Shops that turn batches of short blanks on CNC lathes need a three-jaw power chuck that centres and grips each blank when the lathe's hydraulic cylinder pulls, and lets go when it pushes. No bar is fed through the spindle. Operators change top jaws often and reuse the ones they own. A fitter must be able to match the chuck to the drawbar from the front, and the setting must survive hard spindle stops. The chuck runs in coolant and chips behind an interlocked door, is greased every shift, and is fitted with a hoist.

Top jaws, T-nuts, mounting bolts and front cover are supplied separately. Soft top jaws weigh about 0.85 kg, centred 70 mm from the axis, and grip 20 mm ahead of their seat.

| Item | Target or limit |
|---|---|
| Yearly volume | 2,000 |
| Cylinder | 25 kN pull, 21 mm stroke |
| Static grip, all jaws | at least 65 kN |
| Jaw travel | at least 8 mm on diameter |
| Grip left at 4,200 rpm | at least 25 kN |
| Life | 800,000 grips |
| Swing, without top jaws | at most 240 mm |
| Plate face to top-jaw seat | at most 100 mm |
| Mass, without supplied items | at most 23 kg |
| Rim and face true to mount | 0.03 mm |
| Back plate | 170 mm register for a 5 mm deep recess; 60 mm centre passage |
| Plate fixings | six M12 on 133.4 mm, in three pairs 30° apart; one M6 on 150 mm midway in each pair |
| Drawbar | M20 x 2.5, 40 mm deep; front end 106 to 127 mm behind plate face, up to 5 mm farther on some lathes |
| Top jaws | serration 1.5 mm x 60°; T-nuts 14 h7; M12 screws 25 mm apart |
| Front cover | 110 mm, seated 9 mm below the body's face; three M5 on 97 mm; underside 5 mm below the face |

The designer's answer:

**What the brief loads**

Each jaw carries a third of the grip. I size for 75 kN, so 25 kN a jaw, acting 20 mm ahead of the top-jaw seat. The drive pulls the jaw well behind that point, so the jaw also tries to tilt. At 4,200 rpm a soft top jaw pulls outward with 0.85 kg x 0.070 m x (440 rad/s)² = 11.5 kN, and the master jaw under it adds about as much. The drive must resist that as well as make grip.

**Decisions**

1. **Turning 21 mm of pull into jaw travel: a wedge.** A bell crank could do it. At the brief's minimum of 4 mm per jaw it needs arms in the ratio 21:4, say 42 and 8 mm. Pivot pin and jaw contact would then sit 8 mm apart, both carrying 25 kN or more, with the jaw bearing on a line. A plunger with three sloping T-grooves gives flat contact instead. The grooves also push the jaws open, so no return springs are needed.

2. **Wedge angle: 11.8°.** The angle is atan(4.4/21). At 10.8° the travel is only just 8 mm on diameter, before play. At about 14° the grip only just reaches 65 kN with good grease. At 11.8° and friction of 0.07 (4.0°), the wedge gives 25/tan 15.8° = 88 kN. Friction in the ways brings that to an estimated 76 kN, or 65 kN if friction rises to 0.1. Driving one jaw back against its share of the pull takes 8.33/tan 7.8° = about 61 kN, well above the outward pull at speed.

3. **Body: 210 mm across, 85 mm long.** Using the full 240 mm swing would add about 6 kg and break the mass limit. At 210 mm there is a 20 mm wall round the 170 mm recess and room for 60 mm of serration on each jaw.

4. **Holding the tilt: ribs in cross-shaped ways.** With the jaws closed, the hook's contact is centred 63 mm behind the grip point. The moment is 25 kN x 63 mm = 1,570 N·m. Over two-thirds of a 62 mm rib that is about 38 kN at each end. The ribs are 16.95 mm high in 17 mm slots. The slots have R1.5 corners, and the jaw has rounded reliefs beside its ribs. The body's lip ahead of the slot is 18 mm thick, but only 9 mm under the cover recess.

5. **Hook and groove.** The hook is 25 mm wide and the groove's neck 15 mm, so 5 mm bears on each side. Contact is 36.7 mm long with the jaws open and 21.9 mm closed. Closed, the mean pressure is 25,000/(10 x 21.9) = 114 MPa before way friction is added. The ears are eased by 1 in 400 toward the front, so that a slightly tilted jaw doesn't bear only on the front edge of the lips.

6. **Centring.** The plunger centres the jaws, so it is ground to 84.99 mm for an 85 mm bore. Each has a 0.01 mm band, and they are paired by measured size to 0.010 to 0.015 mm of play.

7. **Reaching the drawbar: a separate sleeve.** A one-piece plunger would be 155 mm long to the sleeve's rear end and need 7.7 kg of 90 mm bar. A 60 mm plunger needs 3.0 kg. A 38 mm sleeve screws into it on M38 x 1.5. At the thread root the sleeve's section is 272 mm², so it sees 25,000/272 = 92 MPa. The plunger's 54 mm boss passes into the plate's 60 mm hole when closed.

8. **Setting from the front.** An M20 x 90 screw turns in the sleeve, with its head on the sleeve's inner floor. A 17 mm hexagon key reaches it through a 22 mm hole in the plunger. A collar locked to the screw behind the sleeve takes the opening push. A sprung ball clicks into six dimples in the collar, each click being 2.5/6 = 0.42 mm. The screw stands 36 mm out of the collar, which leaves 31 mm in the farthest drawbar.

9. **Keeping the jaws in.** An M12 screw from the rear stands in a pocket under each jaw. It allows 1 mm beyond open and 9 mm inward. Pushed in 9 mm, the hooks line up with a plunger fed from the rear.

10. **Grease where it is loaded.** A nipple sunk flush in each jaw's outer end feeds channels on both faces of the ribs, a channel across the hook's nose, and holes through the ears to the loaded faces.

**How each piece is made at 2,000 a year**

- **Body, 42CrMo4:** forged ring, turned, milled, quenched and tempered, ground, balanced. The ways run out at bore and rim so a T-slot cutter can pass through.
- **Master jaws, 20MnCr5:** forged, milled, case hardened, ground. Sliding faces need a hard skin, and the roots need radii.
- **Plunger, 20MnCr5:** turned from bar, grooved on a tilted indexing fixture, case hardened, ground. The grooves are open at both ends.
- **Draw sleeve, 42CrMo4:** turned from tempered bar, then milled for spanner flats and the detent hole.
- **Collar, C45:** turned, cross drilled, dimpled, tapped.
- **Detent spring:** coiled from 0.6 mm wire with closed ends.
- **Bought:** draw screw, stop screws, brass-tipped set screws, grease plugs and nipples, detent ball.

**Order of assembly**

1. Seal two plugs into each jaw and fit its nipple.
2. Grease the ways, slide the jaws in from the rim, and fit the stop screws from the rear.
3. Drop the draw screw into the sleeve. Add spring and ball, run on the collar and lock it.
4. Screw the sleeve into the plunger and lock it.
5. Stand this draw unit upside down on the jaws' hooks for inspection. The assembly is laid out in this state.
6. Lift the unit off, push the jaws in to their stops, turn the unit over and feed it in from the rear until the grooves take the hooks.
7. Test stroke, grip and balance. Hang the chuck from an eye bolt in the M10 rim hole for mounting, and remove the eye bolt before running.

**Check against the brief**

| Target | Verdict |
|---|---|
| 2,000 a year | processes chosen for it; not costed |
| 25 kN pull, 21 mm stroke | stroke met, with the plunger 0.8 mm from the cover when open and 1.2 mm from the plate when closed; strength at full pull to be tested once hook, ribs and lip are thickened |
| Grip 65 kN | to be tested; estimated 76 kN greased, 65 kN at friction 0.1 |
| Jaw travel 8 mm | met, 2 x (4.4 - 0.1 mm of hook play) = 8.6 mm |
| 25 kN left at 4,200 rpm | to be tested; estimated about 34 kN, falling to 22 kN at 4,760 rpm. That is under a third of the static grip (76/3 = 25 kN), the least the trade keeps at top speed, so the chuck is rated for 4,200 rpm. The 34 kN assumes that the drive's stiffness carries some 40% of the jaws' outward pull; taken off whole, 3 x 23 kN would leave only 7 kN. That share must be worked out for a stiff blank before release, and the master jaws lightened if it falls short |
| 800,000 grips | missed; estimated about a million at 4,760 rpm with the jaws closed, but a part whose break can throw a jaw needs several times 800,000 |
| Swing 240 mm | met, 215 mm open and 217 mm at the jaw stops |
| Plate face to top-jaw seat 100 mm | met, 85 mm |
| Mass 23 kg | met, about 20 kg |
| Rim and face 0.03 mm | met by tolerance: rim 0.02 mm, face 0.01 mm |
| Setting held in hard spindle stops | to be tested; the detent is estimated to hold 0.15 N·m, against 0.03 N·m in a one-second stop |
| Plate, drawbar, top jaws, cover | met: 170 H6 recess 5 mm deep, the given bolt circles, M20, 1.5 mm x 60° serration, 14.02 mm slot, 110 mm cover recess |

**Trade-offs, and what stays open**

- Contact is shortest and stress highest with the jaws closed. Top jaws should be bored to grip near mid-stroke.
- Margins at the hook and rib roots and at the body's lip are small at full pull. A break there can throw a jaw, so these sections must be thickened until a fatigue sum and a pulsing test at full pull, with the hooks loaded as at 4,200 rpm, show several times 800,000 grips.
- Grip depends on grease. Missed greasing uses up the margin over 65 kN.
- Top jaws heavier than the brief's need a lower speed.
- If a hook breaks at top speed, the stop screw should hold a bare master jaw, but a jaw carrying a top jaw will bend it. The lathe's guard stays necessary, and the stop must still be made strong enough for the loaded jaw.
- Close fits and the cover keep most chips out, but there are no seals. Coolant and fines can enter, at the 0.3 mm gaps beside the rib tips for one; whether the grease lasts a shift has to be tested, and wipers added if it doesn't.

**Thrown jaws: still open in the model**

The model that follows still has the thin sections. They hold up its release, because they can let go of a jaw. Hook, ribs and lip have to be sized together: a wider hook neck needs a wider groove in the plunger, and a thicker lip moves the grip farther ahead of the ribs, which adds to the tilt.

design.py (build123d, millimetres) builds the pieces and their assembly, and ends with product, the parts list, where each made piece names the folder of its shop programs. Its other words: bodies: what moves as one, the first standing still; joins: how the copies of a body hold; joints: a tree, each at 0 in the pose drawn; after: joints that move first; holds_by: the pair that keeps a setting, or hand, or load; loose: taken away before the rest moves; stops: copies that meet at the end of a range; followers: pushed along until they touch; springs: their two ends; order: each copy with the way it comes from, and how far; show: about six seconds of the product at work; stands: false if it is held, hung or bolted down; mounted: what a wall, door or bench holds; pushed: stays until it is moved on; part_of: the larger machine; yearly: how many are made in a year; spec: the ratings, loads, sizes and flows of such a product; turn: leaves its place by turning; tolerances: datums, sizes and fits that matter, by piece.

FILE: design.py
"""Three-jaw closed-centre wedge power chuck, 210 mm.


Turned over and fed in from the rear, the plunger runs in the bore, and its three T-grooves draw the jaws' hooks in and out."""
import math

from build123d import *


JAW_ANGLES = (0, 120, 240)
STROKE, JAW_TRAVEL = 21, 4.4  # of the plunger, and of each jaw
SLOPE = JAW_TRAVEL / STROKE
WEDGE = math.degrees(math.atan(SLOPE))
PULL, GRIP = 25000, 75000  # newtons: on the draw screw, and of the three jaws together
PLAY, HOOK_PLAY, RELIEF = 0.05, 0.1, 0.3  # in the ways; in the wedge; at faces that don't bear
BORE_PLAY = 0.01  # the plunger centres the jaws, so it is ground to match the bore
CORNER_R = 1.5  # in the loaded corners of rib slots and T-grooves
COARSE = {4: 0.7, 5: 0.8, 6: 1, 8: 1.25, 10: 1.5, 12: 1.75, 20: 2.5}  # ISO metric pitches

# Body
BODY_D, BODY_H, BORE_D = 210, 85, 85
FACE_CHAMFER, CHAMFER, EDGE = 2, 1, 0.4
COVER_D, COVER_DEEP = 110, 9
COVER_PCD, COVER_M, COVER_TAP = 97, 5, 8  # for the cover's screws
RING_DS, RING_DEEP = (130, 150), 0.3  # V rings that the top jaws are set by
RECESS_D, RECESS_DEEP = 170, 5  # power chuck 8 in: 170 H6 x 5
BOLT_PCD, BOLT_ANGLES = 133.4, (45, 75)  # six M12, as an A2-6 nose
BOLT_D, BOLT_HEAD_D, BOLT_HEAD_DEEP = 13, 19, 15
ADAPTER_PCD, ADAPTER_M, ADAPTER_TAP = 150, 6, 12  # for the spindle adapter's screws
BETWEEN_JAWS = 60
EYE_M, EYE_TAP, EYE_Z = 10, 20, 45  # in the rim, for a DIN 580 eye bolt while the chuck is mounted
WAY_W, WAY_Z, WAY_R = 35, 36, 1
RIB_W, RIB_Z, RIB_H = 53, 50, 17
STOP_R, STOP_M, STOP_L, STOP_HEAD_D, STOP_SEAT_Z = 66, 12, 25, 20, 19  # it catches a jaw whose hook breaks
STOP_SHANK_D, STOP_THREAD_Z = 13, 24.5  # room for the plain shank under its head

# Master jaw, open; its face is a "jaw 8 in": serration 1.5 x 60 degrees, slot 14
SERRATION_R, PITCH, TEETH, TOOTH_ANGLE, TOOTH_DEEP = 46.3, 1.5, 40, 60, 1.1
JAW_END = SERRATION_R + TEETH * PITCH
JAW_Z, JAW_TOP, STEP_Z = WAY_Z + RELIEF, 90, 79
END_FLAT, END_BEVEL = 30, 15  # the outer end follows the rim
RIB_CHAMFER, LEAD_IN = 1.2, 0.8  # they clear the radii of the way; the second also leads the hook into its groove
ROOT_R, ROOT_H = 1, 4.2  # rounded grinding reliefs beside the ribs
SLOT_W, SLOT_RELIEF_W, SLOT_RELIEF_Z = 14.02, 15, 82  # a T-nut of 14 h7 slides in it
TEE_W, TEE_Z, TEE_H, TEE_FLOOR_R, TEE_ROOF_R = 22, 66.5, 10, 1, 0.5
TEE_END_R, TEE_CORNER_R = 32, 10  # it runs out through the shoulder, and leaves no thin webs at the hook's neck
HOOK_TOP, HOOK_STEP_R = 73, 43
HOOK_W, HOOK_NECK_W, HOOK_R = 25, 11, 2  # the neck's radii end where the plunger's lips begin
EAR_TAPER, EAR_Z = 1 / 400, 42  # ahead of this height the ears are eased, so they bear evenly once the grip has tilted the jaw
NIPPLE_Z, NIPPLE_SEAT_D, NIPPLE_SEAT_DEEP, NIPPLE_M, NIPPLE_TAP = 57, 16, 10.5, 6, 8
POCKET_W, POCKET_DEEP = 13, 9  # for the stop screw
JAW_IN, JAW_OUT = 9, 1  # pushed in to their stops, the hooks line up with a plunger fed from the rear
POCKET_R, POCKET_L = STOP_R + (JAW_IN - JAW_OUT) / 2, JAW_IN + JAW_OUT + STOP_M

# Grease ways: every outlet lies in a bearing face that stays covered over the whole stroke
GREASE_D, GREASE_END_R = 5, 47  # the gallery behind the nipple
FEED_D, OUTLET_D, CHANNEL_D, CHANNEL_DEEP = 3, 2.5, 3, 0.6
RIB_FEED_R, RIB_FEED_Y, RIB_CHANNEL_L, PLUG_M, PLUG_L, PLUG_TAP = 72, 20.7, 36, 4, 3, 4.2
WEDGE_FEED, WEDGE_FEED_L, EAR_FEED_Y, EAR_FEED_D = 29, 28, 10, 2  # the first is down the wedge from the open plunger's front

# Plunger: z = 0 is its front face
PLUNGER_D, PLUNGER_L = BORE_D - BORE_PLAY, 52
BOSS_D, BOSS_H, BOSS_FILLET = 54, 8, 2
GROOVE_REAR_R, GROOVE_W, GROOVE_H, NECK_W, LIP_EDGE_R = 27, 28, 9, 15, 41
GROOVE_FRONT_R = GROOVE_REAR_R - SLOPE * PLUNGER_L
NOSE, LIP, SHOULDER = HOOK_PLAY / 2, GROOVE_H - HOOK_PLAY / 2, 21  # the jaw's faces, above the groove's floor
LIP_TOP = SHOULDER - RELIEF  # the flat on the lips
KEY_HOLE_D, SOCKET_DEEP, SLEEVE_PITCH = 22, 22, 1.5  # M38 x 1.5, 6H on 6g; short but stronger than the sleeve's wall
UNDERCUT_D, UNDERCUT_W, MOUTH_D = 38.5, 3, 39.5
THREAD_Z = PLUNGER_L + BOSS_H - SOCKET_DEEP + UNDERCUT_W
LOCK_M, LOCK_L, LOCK_Z, LOCK_ANGLE = 5, 6, PLUNGER_L + BOSS_H / 2, 300

# Draw sleeve, collar and draw screw (M20 x 2.5 into the drawbar)
SLEEVE_D, SLEEVE_L = 38, 117
SLEEVE_BORE, SCREW_HOLE_D, SEAT_CHAMFER = 31, 20.5, 1  # the chamfer clears the fillet under the screw's head
FLATS_AF, FLATS_L, FLATS_RUNOUT, FLATS_ANGLE = 32, 13, 3, 231
COLLAR_L, COLLAR_GAP, COLLAR_CHAMFER = 25, 0.2, 2
SET_M, SET_L, SET_Z, SET_ANGLE, SET_SINK_D = 8, 8, 12, 258, 9.5
BRASS_TIPS = {5: (2.4, 1.2, 1.1), 8: (3.8, 1.9, 1.7)}  # across, out of the screw and in it; they spare the threads they press on
SCREW_M, SCREW_L, SCREW_OUT = 20, 90, 36
SLEEVE_FLOOR = SCREW_L - SCREW_OUT - COLLAR_L - COLLAR_GAP
DETENT_R, DETENT_D, DETENT_DEEP, BALL_D = 14.5, 5.2, 16, 5
DETENT_ANGLE, DIMPLES, DIMPLE_D = 90, 6, 4.6  # the angle is from the flats
DIMPLE_ANGLE = FLATS_ANGLE + DETENT_ANGLE - SET_ANGLE
SPRING_D, SPRING_WIRE, SPRING_FREE = 4.8, 0.6, 19
BALL_OUT = COLLAR_GAP + DIMPLE_D / 2 - BALL_D / math.sqrt(2)  # its centre from the sleeve's end, negative as it lies inside
SPRING_L = DETENT_DEEP + BALL_OUT - math.sqrt((BALL_D / 2) ** 2 - (SPRING_D / 2 - SPRING_WIRE) ** 2)

# Grease nipple, DIN 71412 A
GREASE_NIPPLE_D = 6  # thread, major diameter
GREASE_NIPPLE_DEEP = 5.5  # length of the thread
GREASE_NIPPLE_AF = 7  # hexagon, across flats
GREASE_NIPPLE_BODY = 3  # height of the hexagon
GREASE_NIPPLE_ANGLE = 0  # the head's lean from the thread's axis
GREASE_NIPPLE_Z = 3  # height at which the head's axis leaves the thread's
GREASE_NIPPLE_OUT = 0  # along the head's axis to its foot
GREASE_NIPPLE_HEAD = 6.5  # diameter of the head's bead, which the coupler grips

# Heights as it stands, and in service
SLEEVE_Z = HOOK_TOP + PLUNGER_L + BOSS_H - SOCKET_DEEP
SLEEVE_END = SLEEVE_Z + SLEEVE_L
COLLAR_OUT = 106  # the collar's end behind the floor of the recess, where the back plate sits, jaws open
OPEN_Z = RECESS_DEEP - COLLAR_OUT + SLEEVE_END + COLLAR_GAP + COLLAR_L - HOOK_TOP  # the plunger's front face then
SWING_R, AWAY = 120, 500  # the fitter takes the plunger round the body at this distance from its middle, or lifts it right away
LIFT, OPEN = JAW_TOP / 2 + SWING_R - HOOK_TOP, OPEN_Z + 2 * SWING_R - HOOK_TOP  # its travel before that, and until the jaws are open

UP = (Align.CENTER, Align.CENTER, Align.MIN)
DOWN = (Align.CENTER, Align.CENTER, Align.MAX)
OUT = (Align.MIN, Align.CENTER)
FLIP = Rot(180, 0, 0)
SIN, COS = math.sin(math.radians(WEDGE)), math.cos(math.radians(WEDGE))
DETENT = Rot(0, 0, FLATS_ANGLE + DETENT_ANGLE) * Pos(DETENT_R, 0, SLEEVE_END)
HOOK = Plane((GROOVE_FRONT_R, 0, OPEN_Z), (COS, 0, SIN), (-SIN, 0, COS))  # x from the groove's floor, z up the wedge
EAR_ANGLE = WEDGE + math.degrees(EAR_TAPER)
EARS = Plane(Pos(GROOVE_FRONT_R + SLOPE * (OPEN_Z - EAR_Z) + LIP / COS, 0, EAR_Z) * Rot(0, -EAR_ANGLE, 0))  # x from their eased faces
PLUGS = [Pos(RIB_FEED_R, s * (RIB_W / 2 - RELIEF), NIPPLE_Z) * Rot(-s * 90, 0, 0) for s in (1, -1)]  # flush in the tips of the ribs


def radial(angle, r, z):
    """A place on a round face, with its z outward."""
    return Rot(0, 0, angle) * Pos(r, 0, z) * Rot(0, 90, 0)


def tapped_hole(m, deep):
    """A blind thread, drilled three pitches deeper."""
    CounterBoreHole((m - COARSE[m]) / 2, m / 2, deep, deep + 3 * COARSE[m])


def channel(length):
    """What a ball mill sweeps along x."""
    with BuildPart(mode=Mode.PRIVATE) as swept:
        with BuildSketch():
            SlotCenterToCenter(length, CHANNEL_D)
            split(bisect_by=Plane.XZ)
        revolve(axis=Axis.X)
    return swept.part


def make_body():
    r = BODY_D / 2
    with BuildPart() as body:
        with BuildSketch(Plane.XZ):
            Polygon((BORE_D / 2, RECESS_DEEP + CHAMFER), (BORE_D / 2 + CHAMFER, RECESS_DEEP), (RECESS_D / 2, RECESS_DEEP),
                    (RECESS_D / 2, EDGE), (RECESS_D / 2 + EDGE, 0), (r - CHAMFER, 0), (r, CHAMFER),
                    (r, BODY_H - FACE_CHAMFER), (r - FACE_CHAMFER, BODY_H), (COVER_D / 2, BODY_H),
                    (COVER_D / 2, BODY_H - COVER_DEEP), (BORE_D / 2 + EDGE, BODY_H - COVER_DEEP),
                    (BORE_D / 2, BODY_H - COVER_DEEP - EDGE), align=None)
            with Locations([(d / 2, BODY_H) for d in RING_DS]):
                RegularPolygon(RING_DEEP, 4, mode=Mode.SUBTRACT)
        revolve(axis=Axis.Z)
        for angle in JAW_ANGLES:  # ways
            with BuildSketch(Plane.YZ.rotated((0, 0, angle))):
                with Locations((0, WAY_Z)):
                    RectangleRounded(WAY_W, BODY_H, WAY_R, align=(Align.CENTER, Align.MIN))
                with Locations((0, RIB_Z)):
                    RectangleRounded(RIB_W, RIB_H, CORNER_R, align=(Align.CENTER, Align.MIN))
            extrude(amount=r, mode=Mode.SUBTRACT)
        for angle in BOLT_ANGLES:
            with Locations((0, 0, BODY_H)), PolarLocations(BOLT_PCD / 2, 3, angle):
                CounterBoreHole(BOLT_D / 2, BOLT_HEAD_D / 2, BOLT_HEAD_DEEP)
                Cone(BOLT_HEAD_D / 2, BOLT_HEAD_D / 2 + EDGE, EDGE, align=DOWN, mode=Mode.SUBTRACT)
        with Locations((0, 0, BODY_H - COVER_DEEP)), PolarLocations(COVER_PCD / 2, 3, BETWEEN_JAWS):
            tapped_hole(COVER_M, COVER_TAP)
        with PolarLocations(ADAPTER_PCD / 2, 3, BETWEEN_JAWS), Locations(Pos(0, 0, RECESS_DEEP) * FLIP):
            tapped_hole(ADAPTER_M, ADAPTER_TAP)
        with Locations(radial(BETWEEN_JAWS, r, EYE_Z)):
            tapped_hole(EYE_M, EYE_TAP)
        with PolarLocations(STOP_R, 3):
            Cylinder(STOP_HEAD_D / 2, STOP_SEAT_Z, align=UP, mode=Mode.SUBTRACT)
            Cylinder(STOP_SHANK_D / 2, STOP_THREAD_Z, align=UP, mode=Mode.SUBTRACT)
            Cylinder(STOP_M / 2, WAY_Z, align=UP, mode=Mode.SUBTRACT)
    return body.part


def make_master_jaw():
    bevel = (RIB_W - END_FLAT) / 2 * math.tan(math.radians(END_BEVEL))
    tooth = TOOTH_DEEP * math.tan(math.radians(TOOTH_ANGLE / 2))
    with BuildPart() as tee:  # room for the T-nut's head
        with BuildSketch(Plane.XY.offset(TEE_Z)), Locations((TEE_END_R, 0)):
            RectangleRounded(JAW_END, TEE_W, TEE_CORNER_R, align=OUT)
        extrude(amount=TEE_H)
        fillet(tee.edges().group_by(Axis.Z)[0], TEE_FLOOR_R)
        fillet(tee.edges().group_by(Axis.Z)[-1], TEE_ROOF_R)
    with BuildPart() as jaw:
        with BuildSketch(Plane.YZ) as section:
            with Locations((0, RIB_Z + RIB_H / 2)):
                Rectangle(RIB_W - 2 * RELIEF, RIB_H - PLAY)
            chamfer(section.vertices(), RIB_CHAMFER)
            with Locations((0, JAW_Z)):
                Rectangle(WAY_W - PLAY, JAW_TOP - JAW_Z, align=(Align.CENTER, Align.MIN))
            with Locations((0, RIB_Z + RIB_H / 2)), GridLocations(WAY_W - PLAY + ROOT_H - 2 * ROOT_R, RIB_H - PLAY + ROOT_H, 2, 2):
                RectangleRounded(ROOT_H, ROOT_H, ROOT_R, mode=Mode.SUBTRACT)
        extrude(amount=2 * JAW_END)
        with BuildSketch(HOOK):  # T-hook
            with Locations((SHOULDER, 0)):
                Rectangle(JAW_END, 2 * RIB_W, align=OUT)
            with Locations((NOSE, 0)):
                Rectangle(SHOULDER, HOOK_W, align=OUT)
            with Locations((LIP, 0)), GridLocations(0, HOOK_NECK_W + RIB_W, 1, 2):
                RectangleRounded(SHOULDER - LIP, RIB_W, HOOK_R, align=OUT, mode=Mode.SUBTRACT)
        extrude(amount=JAW_TOP, both=True, mode=Mode.INTERSECT)
        with BuildSketch(EARS), GridLocations(0, HOOK_NECK_W + RIB_W, 1, 2):  # eased ears
            RectangleRounded(GROOVE_H, RIB_W, HOOK_R, align=OUT)
        extrude(amount=JAW_TOP, both=True, mode=Mode.SUBTRACT)
        underside = jaw.faces().sort_by(Axis.Z)[0]
        chamfer(underside.edges(), LEAD_IN)
        with BuildSketch():
            Polygon((0, -RIB_W / 2), (JAW_END - bevel, -RIB_W / 2), (JAW_END, -END_FLAT / 2),
                    (JAW_END, END_FLAT / 2), (JAW_END - bevel, RIB_W / 2), (0, RIB_W / 2), align=None)
        extrude(amount=JAW_TOP, mode=Mode.INTERSECT)
        with Locations((0, 0, STEP_Z)):  # steps that pass under the cover
            Box(2 * SERRATION_R, RIB_W, JAW_TOP, align=UP, mode=Mode.SUBTRACT)
        with Locations((0, 0, HOOK_TOP)):
            Cylinder(HOOK_STEP_R, JAW_TOP, align=UP, mode=Mode.SUBTRACT)
        add(tee.part, mode=Mode.SUBTRACT)
        for wide, low, high in ((SLOT_W, TEE_Z, JAW_TOP), (SLOT_RELIEF_W, TEE_Z + TEE_H, SLOT_RELIEF_Z)):
            with BuildSketch(Plane.XY.offset(low)):
                SlotCenterPoint((JAW_END, 0), (SERRATION_R, 0), wide)
            extrude(amount=high - low, mode=Mode.SUBTRACT)
        with BuildSketch(Plane.XZ):  # serration
            with Locations([(SERRATION_R + i * PITCH, JAW_TOP) for i in range(TEETH + 1)]):
                Polygon((-tooth, 0), (0, -TOOTH_DEEP), (tooth, 0), align=None)
        extrude(amount=WAY_W, both=True, mode=Mode.SUBTRACT)
        with Locations(radial(0, JAW_END, NIPPLE_Z)):
            CounterBoreHole(NIPPLE_M / 2, NIPPLE_SEAT_D / 2, NIPPLE_SEAT_DEEP, NIPPLE_SEAT_DEEP + NIPPLE_TAP)
            Cone(NIPPLE_SEAT_D / 2, NIPPLE_SEAT_D / 2 + EDGE, EDGE, align=DOWN, mode=Mode.SUBTRACT)
            Hole(GREASE_D / 2, JAW_END - GREASE_END_R)
            with Locations((0, 0, GREASE_END_R - JAW_END)):  # the drill's point
                Cone(0, GREASE_D / 2, GREASE_D / 2 / math.tan(math.radians(70)), align=DOWN, mode=Mode.SUBTRACT)
        with Locations(PLUGS):  # grease to the ribs: across, then up and down into a channel on each face
            CounterBoreHole((PLUG_M - COARSE[PLUG_M]) / 2, PLUG_M / 2, PLUG_TAP, RIB_W / 2)
        with Locations((RIB_FEED_R, 0, RIB_Z + RIB_H / 2)), GridLocations(0, 2 * RIB_FEED_Y, 1, 2):
            Cylinder(OUTLET_D / 2, RIB_H, mode=Mode.SUBTRACT)
            with Locations([(0, 0, s * ((RIB_H - PLAY + CHANNEL_D) / 2 - CHANNEL_DEEP)) for s in (1, -1)]):
                add(channel(RIB_CHANNEL_L), mode=Mode.SUBTRACT)
        with Locations(HOOK.location * Pos(NOSE, 0, -WEDGE_FEED) * Rot(0, -90, 0)):  # to the wedge: along the nose, then through both ears
            Hole(FEED_D / 2, WEDGE_FEED_L)
            with Locations((0, 0, CHANNEL_D / 2 - CHANNEL_DEEP)):
                add(channel(2 * EAR_FEED_Y), rotation=(0, 0, 90), mode=Mode.SUBTRACT)
            with GridLocations(0, 2 * EAR_FEED_Y, 1, 2):
                Hole(EAR_FEED_D / 2, GROOVE_H)
        with BuildSketch(Plane.XY.offset(JAW_Z)):
            with Locations((POCKET_R, 0)):
                SlotOverall(POCKET_L, POCKET_W)
        extrude(amount=POCKET_DEEP, mode=Mode.SUBTRACT)
    return jaw.part


def make_plunger():
    top = PLUNGER_L + BOSS_H
    with BuildPart() as plunger:
        Cylinder(PLUNGER_D / 2, PLUNGER_L, align=UP)
        chamfer(plunger.edges().filter_by(GeomType.CIRCLE), CHAMFER)
        Cylinder(BOSS_D / 2, top, align=UP)
        root, rim = plunger.edges().filter_by(GeomType.CIRCLE).filter_by(lambda e: abs(e.radius - BOSS_D / 2) < 0.01).sort_by(Axis.Z)
        fillet(root, BOSS_FILLET)
        chamfer(rim, CHAMFER)
        with Locations((0, 0, top)):
            CounterBoreHole(KEY_HOLE_D / 2, SLEEVE_D / 2, SOCKET_DEEP)
            CounterSinkHole(KEY_HOLE_D / 2, MOUTH_D / 2, counter_sink_angle=90)
        with Locations((0, 0, top - SOCKET_DEEP)):
            Cylinder(UNDERCUT_D / 2, UNDERCUT_W, align=UP, mode=Mode.SUBTRACT)
        for angle in JAW_ANGLES:  # T-grooves
            with BuildSketch(Plane(Rot(0, 0, angle) * Pos(GROOVE_FRONT_R, 0, 0) * Rot(0, WEDGE, 0))):
                RectangleRounded(GROOVE_H, GROOVE_W, CORNER_R, align=OUT)
                Rectangle(LIP_TOP, NECK_W, align=OUT)
                with Locations((LIP_TOP, 0)):
                    Rectangle(LIP_TOP, PLUNGER_D, align=OUT)
            extrude(amount=top, both=True, mode=Mode.SUBTRACT)
        with BuildSketch(), PolarLocations(LIP_EDGE_R + NECK_W / 2, 3):  # chamfers on the lips
            RegularPolygon(NECK_W, 4)
        extrude(amount=top, mode=Mode.SUBTRACT)
        with Locations(radial(LOCK_ANGLE, BOSS_D / 2, LOCK_Z)):
            Hole(LOCK_M / 2, BOSS_D / 4)
    return plunger.part


def make_draw_sleeve():
    with BuildPart() as sleeve:
        Cylinder(SLEEVE_D / 2, SLEEVE_L, align=UP)
        chamfer(sleeve.edges().filter_by(GeomType.CIRCLE), CHAMFER)
        with Locations(FLIP):
            CounterBoreHole(SCREW_HOLE_D / 2, SLEEVE_BORE / 2, SLEEVE_L - SLEEVE_FLOOR)
        chamfer(sleeve.edges().filter_by(GeomType.CIRCLE).group_by(SortBy.RADIUS)[0].sort_by(Axis.Z)[0], SEAT_CHAMFER)
        with BuildSketch(Plane.XZ):  # spanner flats
            x, z = FLATS_AF / 2, SLEEVE_L - FLATS_L
            Polygon((x, SLEEVE_L), (x, z), (SLEEVE_D / 2, z - FLATS_RUNOUT), (SLEEVE_D / 2, SLEEVE_L), align=None)
            mirror(about=Plane.YZ)
        extrude(amount=SLEEVE_D, both=True, mode=Mode.SUBTRACT)
        with Locations((0, 0, SLEEVE_L)), PolarLocations(DETENT_R, 1, DETENT_ANGLE):
            Hole(DETENT_D / 2, DETENT_DEEP)
    return sleeve.part


def make_collar():
    with BuildPart() as collar:
        Cylinder(SLEEVE_D / 2, COLLAR_L, align=UP)
        chamfer(collar.edges().sort_by(Axis.Z)[0], CHAMFER)
        chamfer(collar.edges().sort_by(Axis.Z)[-1], COLLAR_CHAMFER)
        Hole(SCREW_M / 2)
        with PolarLocations(DETENT_R, DIMPLES, DIMPLE_ANGLE):
            Cone(DIMPLE_D / 2, 0, DIMPLE_D / 2, align=UP, mode=Mode.SUBTRACT)
        with Locations(radial(0, SLEEVE_D / 2, SET_Z)):
            CounterSinkHole(SET_M / 2, SET_SINK_D / 2, SLEEVE_D / 2, 90)
    return collar.part


def make_detent_spring():
    with BuildPart() as spring:
        Cylinder(SPRING_D / 2, SPRING_L, align=UP)
        Hole(SPRING_D / 2 - SPRING_WIRE)
    return spring.part


def make_detent_ball():
    with BuildPart() as ball:
        Sphere(BALL_D / 2)
    return ball.part


def make_cap_screw(d, length, head, key):
    """ISO 4762"""
    with BuildPart() as screw:
        Cylinder(d / 2, length, align=DOWN)
        Cylinder(head / 2, d, align=UP)
        chamfer(screw.edges().sort_by(Axis.Z)[0], 0.075 * d)
        chamfer(screw.edges().sort_by(Axis.Z)[-1], 0.1 * d)
        with BuildSketch(Plane.XY.offset(d)):
            RegularPolygon(key / 2, 6, major_radius=False)
        extrude(amount=-0.55 * d, mode=Mode.SUBTRACT)
    return screw.part


def make_draw_screw():
    """ISO 4762 with a full thread; the coarse helix shows where it leaves the collar."""
    r, pitch = SCREW_M / 2, COARSE[SCREW_M]
    with BuildPart() as groove:
        with BuildSketch(Plane.XZ):
            Polygon((r - 0.6 * pitch, -pitch / 10), (r + 0.1, -0.47 * pitch), (r + 0.1, 0.47 * pitch), (r - 0.6 * pitch, pitch / 10), align=None)
        sweep(path=Edge.make_helix(pitch, pitch, r), is_frenet=True)
    with BuildPart() as screw:
        add(make_cap_screw(SCREW_M, SCREW_L, 30, 17))
        for turn in range(-1, round(SCREW_OUT / pitch) + 1):
            add(Pos(0, 0, turn * pitch - SCREW_L) * groove.part, mode=Mode.SUBTRACT)
    return screw.part


def make_set_screw(d, length):
    """ISO 4026"""
    with BuildPart() as screw:
        Cylinder(d / 2, length, align=DOWN)
        chamfer(screw.edges().sort_by(Axis.Z)[0], 0.6)
        with BuildSketch():
            RegularPolygon(d / 4, 6, major_radius=False)
        extrude(amount=-0.39 * min(d, length), mode=Mode.SUBTRACT)
    return screw.part


def make_tipped_screw(d, length):
    """Set screw for a brass tip, whose end is the origin."""
    tip, out, inside = BRASS_TIPS[d]
    with BuildPart() as screw:
        with Locations((0, 0, length)):
            add(make_set_screw(d, length - out))
        Cylinder(tip / 2, out + inside, align=UP, mode=Mode.SUBTRACT)
    return screw.part


def make_brass_tip(d):
    tip, out, inside = BRASS_TIPS[d]
    with BuildPart() as brass:
        Cylinder(tip / 2, out + inside, align=UP)
    return brass.part


def make_grease_nipple_nipple():
    lean = math.radians(GREASE_NIPPLE_ANGLE)
    along = (math.sin(lean), 0, math.cos(lean))
    with BuildPart() as nipple:
        Cylinder(GREASE_NIPPLE_D / 2, GREASE_NIPPLE_DEEP, align=(Align.CENTER, Align.CENTER, Align.MAX))
        chamfer(nipple.edges().group_by(Axis.Z)[0], 0.6)
        with BuildSketch():
            RegularPolygon(GREASE_NIPPLE_AF / 2, 6, major_radius=False, rotation=30)  # a flat faces +x
        extrude(amount=GREASE_NIPPLE_BODY)
        with BuildSketch(Plane(origin=(0, 0, GREASE_NIPPLE_Z), x_dir=(along[2], 0, -along[0]), z_dir=(0, -1, 0))):  # half the head
            f = GREASE_NIPPLE_OUT
            Polygon((0, 0), (3, 0), (3, f), (2.45, f + 1.4), (2.45, f + 2.8), (GREASE_NIPPLE_HEAD / 2, f + 3.8), (GREASE_NIPPLE_HEAD / 2, f + 4.9), (1.6, f + 7.5), (0, f + 7.5), align=None)
        revolve(axis=Axis((0, 0, GREASE_NIPPLE_Z), along))
        with Locations(Plane(origin=(0, 0, GREASE_NIPPLE_Z), x_dir=(along[2], 0, -along[0]), z_dir=along).offset(GREASE_NIPPLE_OUT + 7.5)):
            Cylinder(1, 1, mode=Mode.SUBTRACT)
            with Locations((0, 0, -0.9)):
                Sphere(0.9)  # the ball that closes it
        with Locations((0, 0, -GREASE_NIPPLE_DEEP)):
            Cylinder(1.25, GREASE_NIPPLE_DEEP + GREASE_NIPPLE_Z, align=(Align.CENTER, Align.CENTER, Align.MIN), mode=Mode.SUBTRACT)
    return nipple.part


if __name__ == "__main__":
    jaw, nipple, stop = make_master_jaw(), make_grease_nipple_nipple(), make_cap_screw(STOP_M, STOP_L, 18, 10)
    plug = make_set_screw(PLUG_M, PLUG_L)
    on_sleeve, on_screw = radial(LOCK_ANGLE, SLEEVE_D / 2, HOOK_TOP + LOCK_Z), radial(SET_ANGLE, SCREW_M / 2, SLEEVE_END + COLLAR_GAP + SET_Z)
    assembly = Compound(children=[
        Pos(0, 0, 0) * make_body(),  # Body-1
        *[Rot(0, 0, a) * jaw for a in JAW_ANGLES],  # Master jaw
        *[radial(a, JAW_END - NIPPLE_SEAT_DEEP, NIPPLE_Z) * nipple for a in JAW_ANGLES],  # Grease nipple
        *[Rot(0, 0, a) * place * plug for a in JAW_ANGLES for place in PLUGS],  # Grease plug, thread lock
        *[Rot(0, 0, a) * Pos(STOP_R, 0, STOP_SEAT_Z) * FLIP * stop for a in JAW_ANGLES],  # Jaw stop screw, thread lock
        Pos(0, 0, HOOK_TOP) * make_plunger(),  # Plunger-1
        Pos(0, 0, SLEEVE_Z) * Rot(0, 0, FLATS_ANGLE) * make_draw_sleeve(),  # Draw sleeve-1
        on_sleeve * make_tipped_screw(LOCK_M, LOCK_L),  # Sleeve set screw, thread lock-1
        on_sleeve * make_brass_tip(LOCK_M),  # Sleeve set screw tip-1
        Pos(0, 0, SLEEVE_END - SLEEVE_FLOOR) * FLIP * make_draw_screw(),  # Draw screw-1
        Pos(0, 0, SLEEVE_END + COLLAR_GAP) * Rot(0, 0, SET_ANGLE) * make_collar(),  # Collar-1
        on_screw * make_tipped_screw(SET_M, SET_L),  # Collar set screw, thread lock-1
        on_screw * make_brass_tip(SET_M),  # Collar set screw tip-1
        DETENT * Pos(0, 0, -DETENT_DEEP) * make_detent_spring(),  # Detent spring-1
        DETENT * Pos(0, 0, BALL_OUT) * make_detent_ball(),  # Detent ball-1
    ])


def outward(angle):
    return [math.cos(math.radians(angle)), math.sin(math.radians(angle)), 0]


def on_detent(z):
    return list((DETENT * Pos(0, 0, z)).position)


def thread(male, d, pitch, start, end):
    return {"male": male, "d": d, "pitch": pitch, "from": [0, 0, start], "to": [0, 0, end]}


def tipped(name, d, length):
    bought = f"set screw with brass tip M{d} x {length}, socket {d / 2:g}"
    return {f"{name}, thread lock": {"bought": bought, "material": "steel, 45H", "finish": "blackened steel",
                                     "threads": [thread(True, d, COARSE[d], BRASS_TIPS[d][1], length)]},
            f"{name} tip": {"bought": bought, "material": "brass", "finish": "brass"}}


def wedge_faces(play, z, taper=0):
    """Points on the floor and the lip of hook or groove, STROKE behind the plunger's front."""
    r = GROOVE_FRONT_R + JAW_TRAVEL
    return (r + play / 2 / COS, 0, z), (r + (GROOVE_H - play / 2 - taper * (z - EAR_Z) / COS) / COS, (NECK_W + HOOK_W) / 4, z)


def ground(angles, *points, place=0.01):
    """Ground faces, on both sides of each jaw's middle; four such bands leave some of PLAY."""
    return [{"at": list(Vector(x, side, z).rotate(Axis.Z, a)), "place": place, "ra": 0.8} for a in angles for x, y, z in points for side in {y, -y}]


RIB_Y = (RIB_FEED_Y + RIB_W / 2) / 2
FLANKS = [(SERRATION_R + i * PITCH + s * TOOTH_DEEP / 2 * math.tan(math.radians(TOOTH_ANGLE / 2)), (SLOT_W + WAY_W) / 4, JAW_TOP - TOOTH_DEEP / 2)
          for i in (1, TEETH - 1) for s in (1, -1)]  # of the first and last groove of the serration
HOOK_FACES = wedge_faces(HOOK_PLAY, OPEN_Z - STROKE, EAR_TAPER)
MATCHED = 0.01  # the band of plunger and of bore; they are paired by their measured sizes to a play of 0.01 to 0.015
JAWS = list(enumerate(JAW_ANGLES, 1))
HARD = "case-hardening steel 20MnCr5"
product = {
    "name": "Three-jaw wedge power chuck, 210 mm",
    "yearly": 2000,
    "part_of": "CNC lathe",
    "stands": False,
    "mounted": ["Body-1"],
    "pieces": {
        "Body": {"folder": "body", "material": "alloy steel 42CrMo4", "finish": "steel"},
        "Master jaw": {"folder": "master_jaw", "material": HARD, "finish": "steel"},
        "Plunger": {"folder": "plunger", "material": HARD, "finish": "steel",
                    "threads": [thread(False, SLEEVE_D, SLEEVE_PITCH, THREAD_Z, PLUNGER_L + BOSS_H)]},
        "Draw sleeve": {"folder": "draw_sleeve", "material": "alloy steel 42CrMo4", "finish": "steel",
                        "threads": [thread(True, SLEEVE_D, SLEEVE_PITCH, 0, SOCKET_DEEP)]},
        "Collar": {"folder": "collar", "material": "steel C45", "finish": "steel"},
        "Detent spring": {"folder": "detent_spring", "material": "spring steel"},
        "Detent ball": {"bought": f"BALL {BALL_D}"},
        "Draw screw": {"bought": f"socket head cap screw M{SCREW_M} x {SCREW_L}, class 12.9, full thread", "material": "alloy steel 42CrMo4",
                       "finish": "blackened steel", "threads": [thread(True, SCREW_M, COARSE[SCREW_M], -SCREW_L, -5)]},
        "Jaw stop screw, thread lock": {"bought": f"ISO4762 M{STOP_M}x{STOP_L} 12.9", "finish": "blackened steel"},
        **tipped("Sleeve set screw", LOCK_M, LOCK_L),
        **tipped("Collar set screw", SET_M, SET_L),
        "Grease plug, thread lock": {"bought": f"ISO4026 M{PLUG_M}x{PLUG_L}", "finish": "blackened steel"},
        "Grease nipple": {"bought": "grease nipple M6, DIN 71412 A, straight", "material": "zinc steel", "finish": "zinc steel",
                          "grams": 3.1, "threads": [thread(True, NIPPLE_M, 1, -5.5, 0)]},
    },
    "tolerances": {
        "Body": {"general": "ISO 2768-mK", "datums": [[RECESS_D / 2 - 3, 0, RECESS_DEEP], [RECESS_D / 2, 0, RECESS_DEEP / 2]], "features": [
            {"at": [0, 0, RECESS_DEEP / 2], "d": RECESS_D, "size": "H6"},
            {"at": [0, 0, WAY_Z / 2], "d": BORE_D, "size": [0, MATCHED], "position": 0.01, "ra": 0.4},
            {"at": [0, 0, WAY_Z / 2], "d": BODY_D, "size": "h8", "position": 0.02, "ra": 0.8},  # rim and face, by which the fitter clocks it
            {"at": [-RECESS_D / 2, 0, BODY_H], "place": 0.01, "ra": 0.8},
            *ground(JAW_ANGLES, (STOP_R, WAY_W / 2, TEE_Z + TEE_H), (STOP_R, RIB_Y, RIB_Z), (STOP_R, RIB_Y, RIB_Z + RIB_H))]},
        "Master jaw": {"general": "ISO 2768-mK", "datums": [
            [STOP_R, RIB_Y, RIB_Z + PLAY / 2], [STOP_R, (WAY_W - PLAY) / 2, STEP_Z], HOOK_FACES[1]], "features": ground(
            [0], (STOP_R, (WAY_W - PLAY) / 2, STEP_Z), (STOP_R, RIB_Y, RIB_Z + PLAY / 2), (STOP_R, RIB_Y, RIB_Z + RIB_H - PLAY / 2),
            (STOP_R, SLOT_W / 2, BODY_H), *HOOK_FACES) + ground([0], *FLANKS, place=0.015)},
        "Plunger": {"general": "ISO 2768-mK", "datums": [[KEY_HOLE_D / 2 + 3, 0, 0], [-PLUNGER_D / 2, 0, STROKE]], "features": [
            {"at": [0, 0, STROKE], "d": PLUNGER_D, "size": [-MATCHED, 0], "ra": 0.4}, *ground(JAW_ANGLES, *wedge_faces(0, STROKE))]},
    },
    "bodies": {
        "body": ["Body-1"],
        **{f"jaw {n}": [f"Master jaw-{n}", f"Grease nipple-{n}", *[f"Grease plug, thread lock-{2 * n - i}" for i in (1, 0)]] for n, a in JAWS},
        "plunger": ["Plunger-1", "Draw sleeve-1", "Sleeve set screw, thread lock-1", "Sleeve set screw tip-1", "Detent spring-1"],
        "draw screw": ["Draw screw-1", "Collar-1", "Collar set screw, thread lock-1", "Collar set screw tip-1"],
        "ball": ["Detent ball-1"],
    },
    "joins": [[f"Grease plug, thread lock-{2 * n - i}", f"Master jaw-{n}", "glue"] for n, a in JAWS for i in (1, 0)],  # the thread lock also seals them
    "joints": [
        {"name": "plunger", "type": "turn-slide", "on": "body", "moves": "plunger", "at": [0, 0, HOOK_TOP - SWING_R],
         "axis": [0, 0, 1], "about": [1, 0, 0], "range": {"slide": [0, AWAY], "turn": [0, 180]}, "loose": True,
         "after": {"plunger.slide": LIFT}},
        *[{"name": f"jaw {n}", "type": "slide", "on": "body", "moves": f"jaw {n}", "at": [0, 0, RIB_Z], "axis": outward(a),
           "range": [-JAW_IN, JAW_OUT]} for n, a in JAWS],
        {"name": "draw screw", "type": "hinge", "on": "plunger", "moves": "draw screw", "at": [0, 0, SLEEVE_END], "axis": [0, 0, 1],
         "holds_by": ["Detent ball-1", "Collar-1"]},
        {"name": "detent", "type": "slide", "on": "plunger", "moves": "ball", "at": on_detent(0), "axis": [0, 0, 1], "range": [-1.5, 0]},
    ],
    "stops": [{"joint": f"jaw {n}", "at": at, "between": [f"Master jaw-{n}", f"Jaw stop screw, thread lock-{n}"]} for n, a in JAWS for at in (-JAW_IN, JAW_OUT)],
    "followers": [
        *[{"joint": f"jaw {n}", "between": [f"Master jaw-{n}", "Plunger-1"], "pushed": True} for n, a in JAWS],  # the wedge drives both ways
        {"joint": "detent", "between": ["Detent ball-1", "Collar-1"], "toward": 1},
    ],
    "springs": [{"copy": "Detent spring-1", "from": ["plunger", on_detent(-DETENT_DEEP)], "to": ["ball", on_detent(SPRING_L - DETENT_DEEP)]}],
    "order": [
        {"put": ["Body-1"]},
        *[step for n, a in JAWS for step in (
            {"group": f"jaw {n}", "steps": [
                {"put": [f"Master jaw-{n}"]},
                *[{"put": [f"Grease plug, thread lock-{2 * n - i}"], "from": outward(a + side), "travel": 10} for i, side in ((1, 90), (0, -90))],
                {"put": [f"Grease nipple-{n}"], "from": outward(a), "travel": 25}]},
            {"put": [f"@jaw {n}"], "from": outward(a), "travel": 100})],
        {"put": [f"Jaw stop screw, thread lock-{n}" for n, a in JAWS], "from": [0, 0, -1], "travel": 50},
        {"group": "draw unit", "steps": [
            {"put": ["Draw sleeve-1"]},
            {"put": ["Draw screw-1"], "from": [0, 0, -1], "travel": 185},
            {"put": ["Detent spring-1"], "from": [0, 0, 1], "travel": 80},
            {"put": ["Detent ball-1"], "from": [0, 0, 1], "travel": 70},
            {"put": ["Collar-1"], "from": [0, 0, 1], "travel": 65},
            {"put": ["Collar set screw, thread lock-1", "Collar set screw tip-1"], "from": outward(SET_ANGLE), "travel": 15},
            {"put": ["Plunger-1"], "from": [0, 0, -1], "travel": 30},
            {"put": ["Sleeve set screw, thread lock-1", "Sleeve set screw tip-1"], "from": outward(LOCK_ANGLE), "travel": 30}]},
        {"put": ["@draw unit"], "from": [0, 0, 1], "travel": 30},
    ],
    "show": [
        {"move": {"plunger.slide": LIFT}, "seconds": 0.4},
        {"move": {"plunger.turn": 180, **{f"jaw {n}": -JAW_IN for n, a in JAWS}}, "seconds": 0.8},
        {"move": {"plunger.slide": OPEN - JAW_IN / SLOPE}, "seconds": 0.5},
        {"move": {"plunger.slide": OPEN}, "seconds": 0.9},  # the grooves take the hooks
        {"move": {"draw screw": 240}, "seconds": 0.5},  # set to the drawbar, four clicks
        *[{"move": {"plunger.slide": OPEN - at}, "seconds": 0.8} for at in (STROKE, 0, STROKE, 0)],  # grip and release
    ],
    "spec": {
        "size": [None, BODY_D, None], "grams": 20000, "rpm": 4200,
        "mates": [["Body-1", "power chuck 8 in"], *[[f"Master jaw-{n}", "jaw 8 in"] for n, a in JAWS], ["Draw screw-1", "M20"]],
        # With the plunger turned over; the grip is that of greased faces, at a friction of 0.07
        "work": [{"drive": "plunger.slide", "by": "fluid", "out": "jaw 1", "travel": JAW_TRAVEL, "newtons": GRIP / 3, "rated": PULL}],
        "loads": [{"on": f"Master jaw-{n}", "newtons": GRIP / 3, "way": outward(a)} for n, a in JAWS],
    },
}
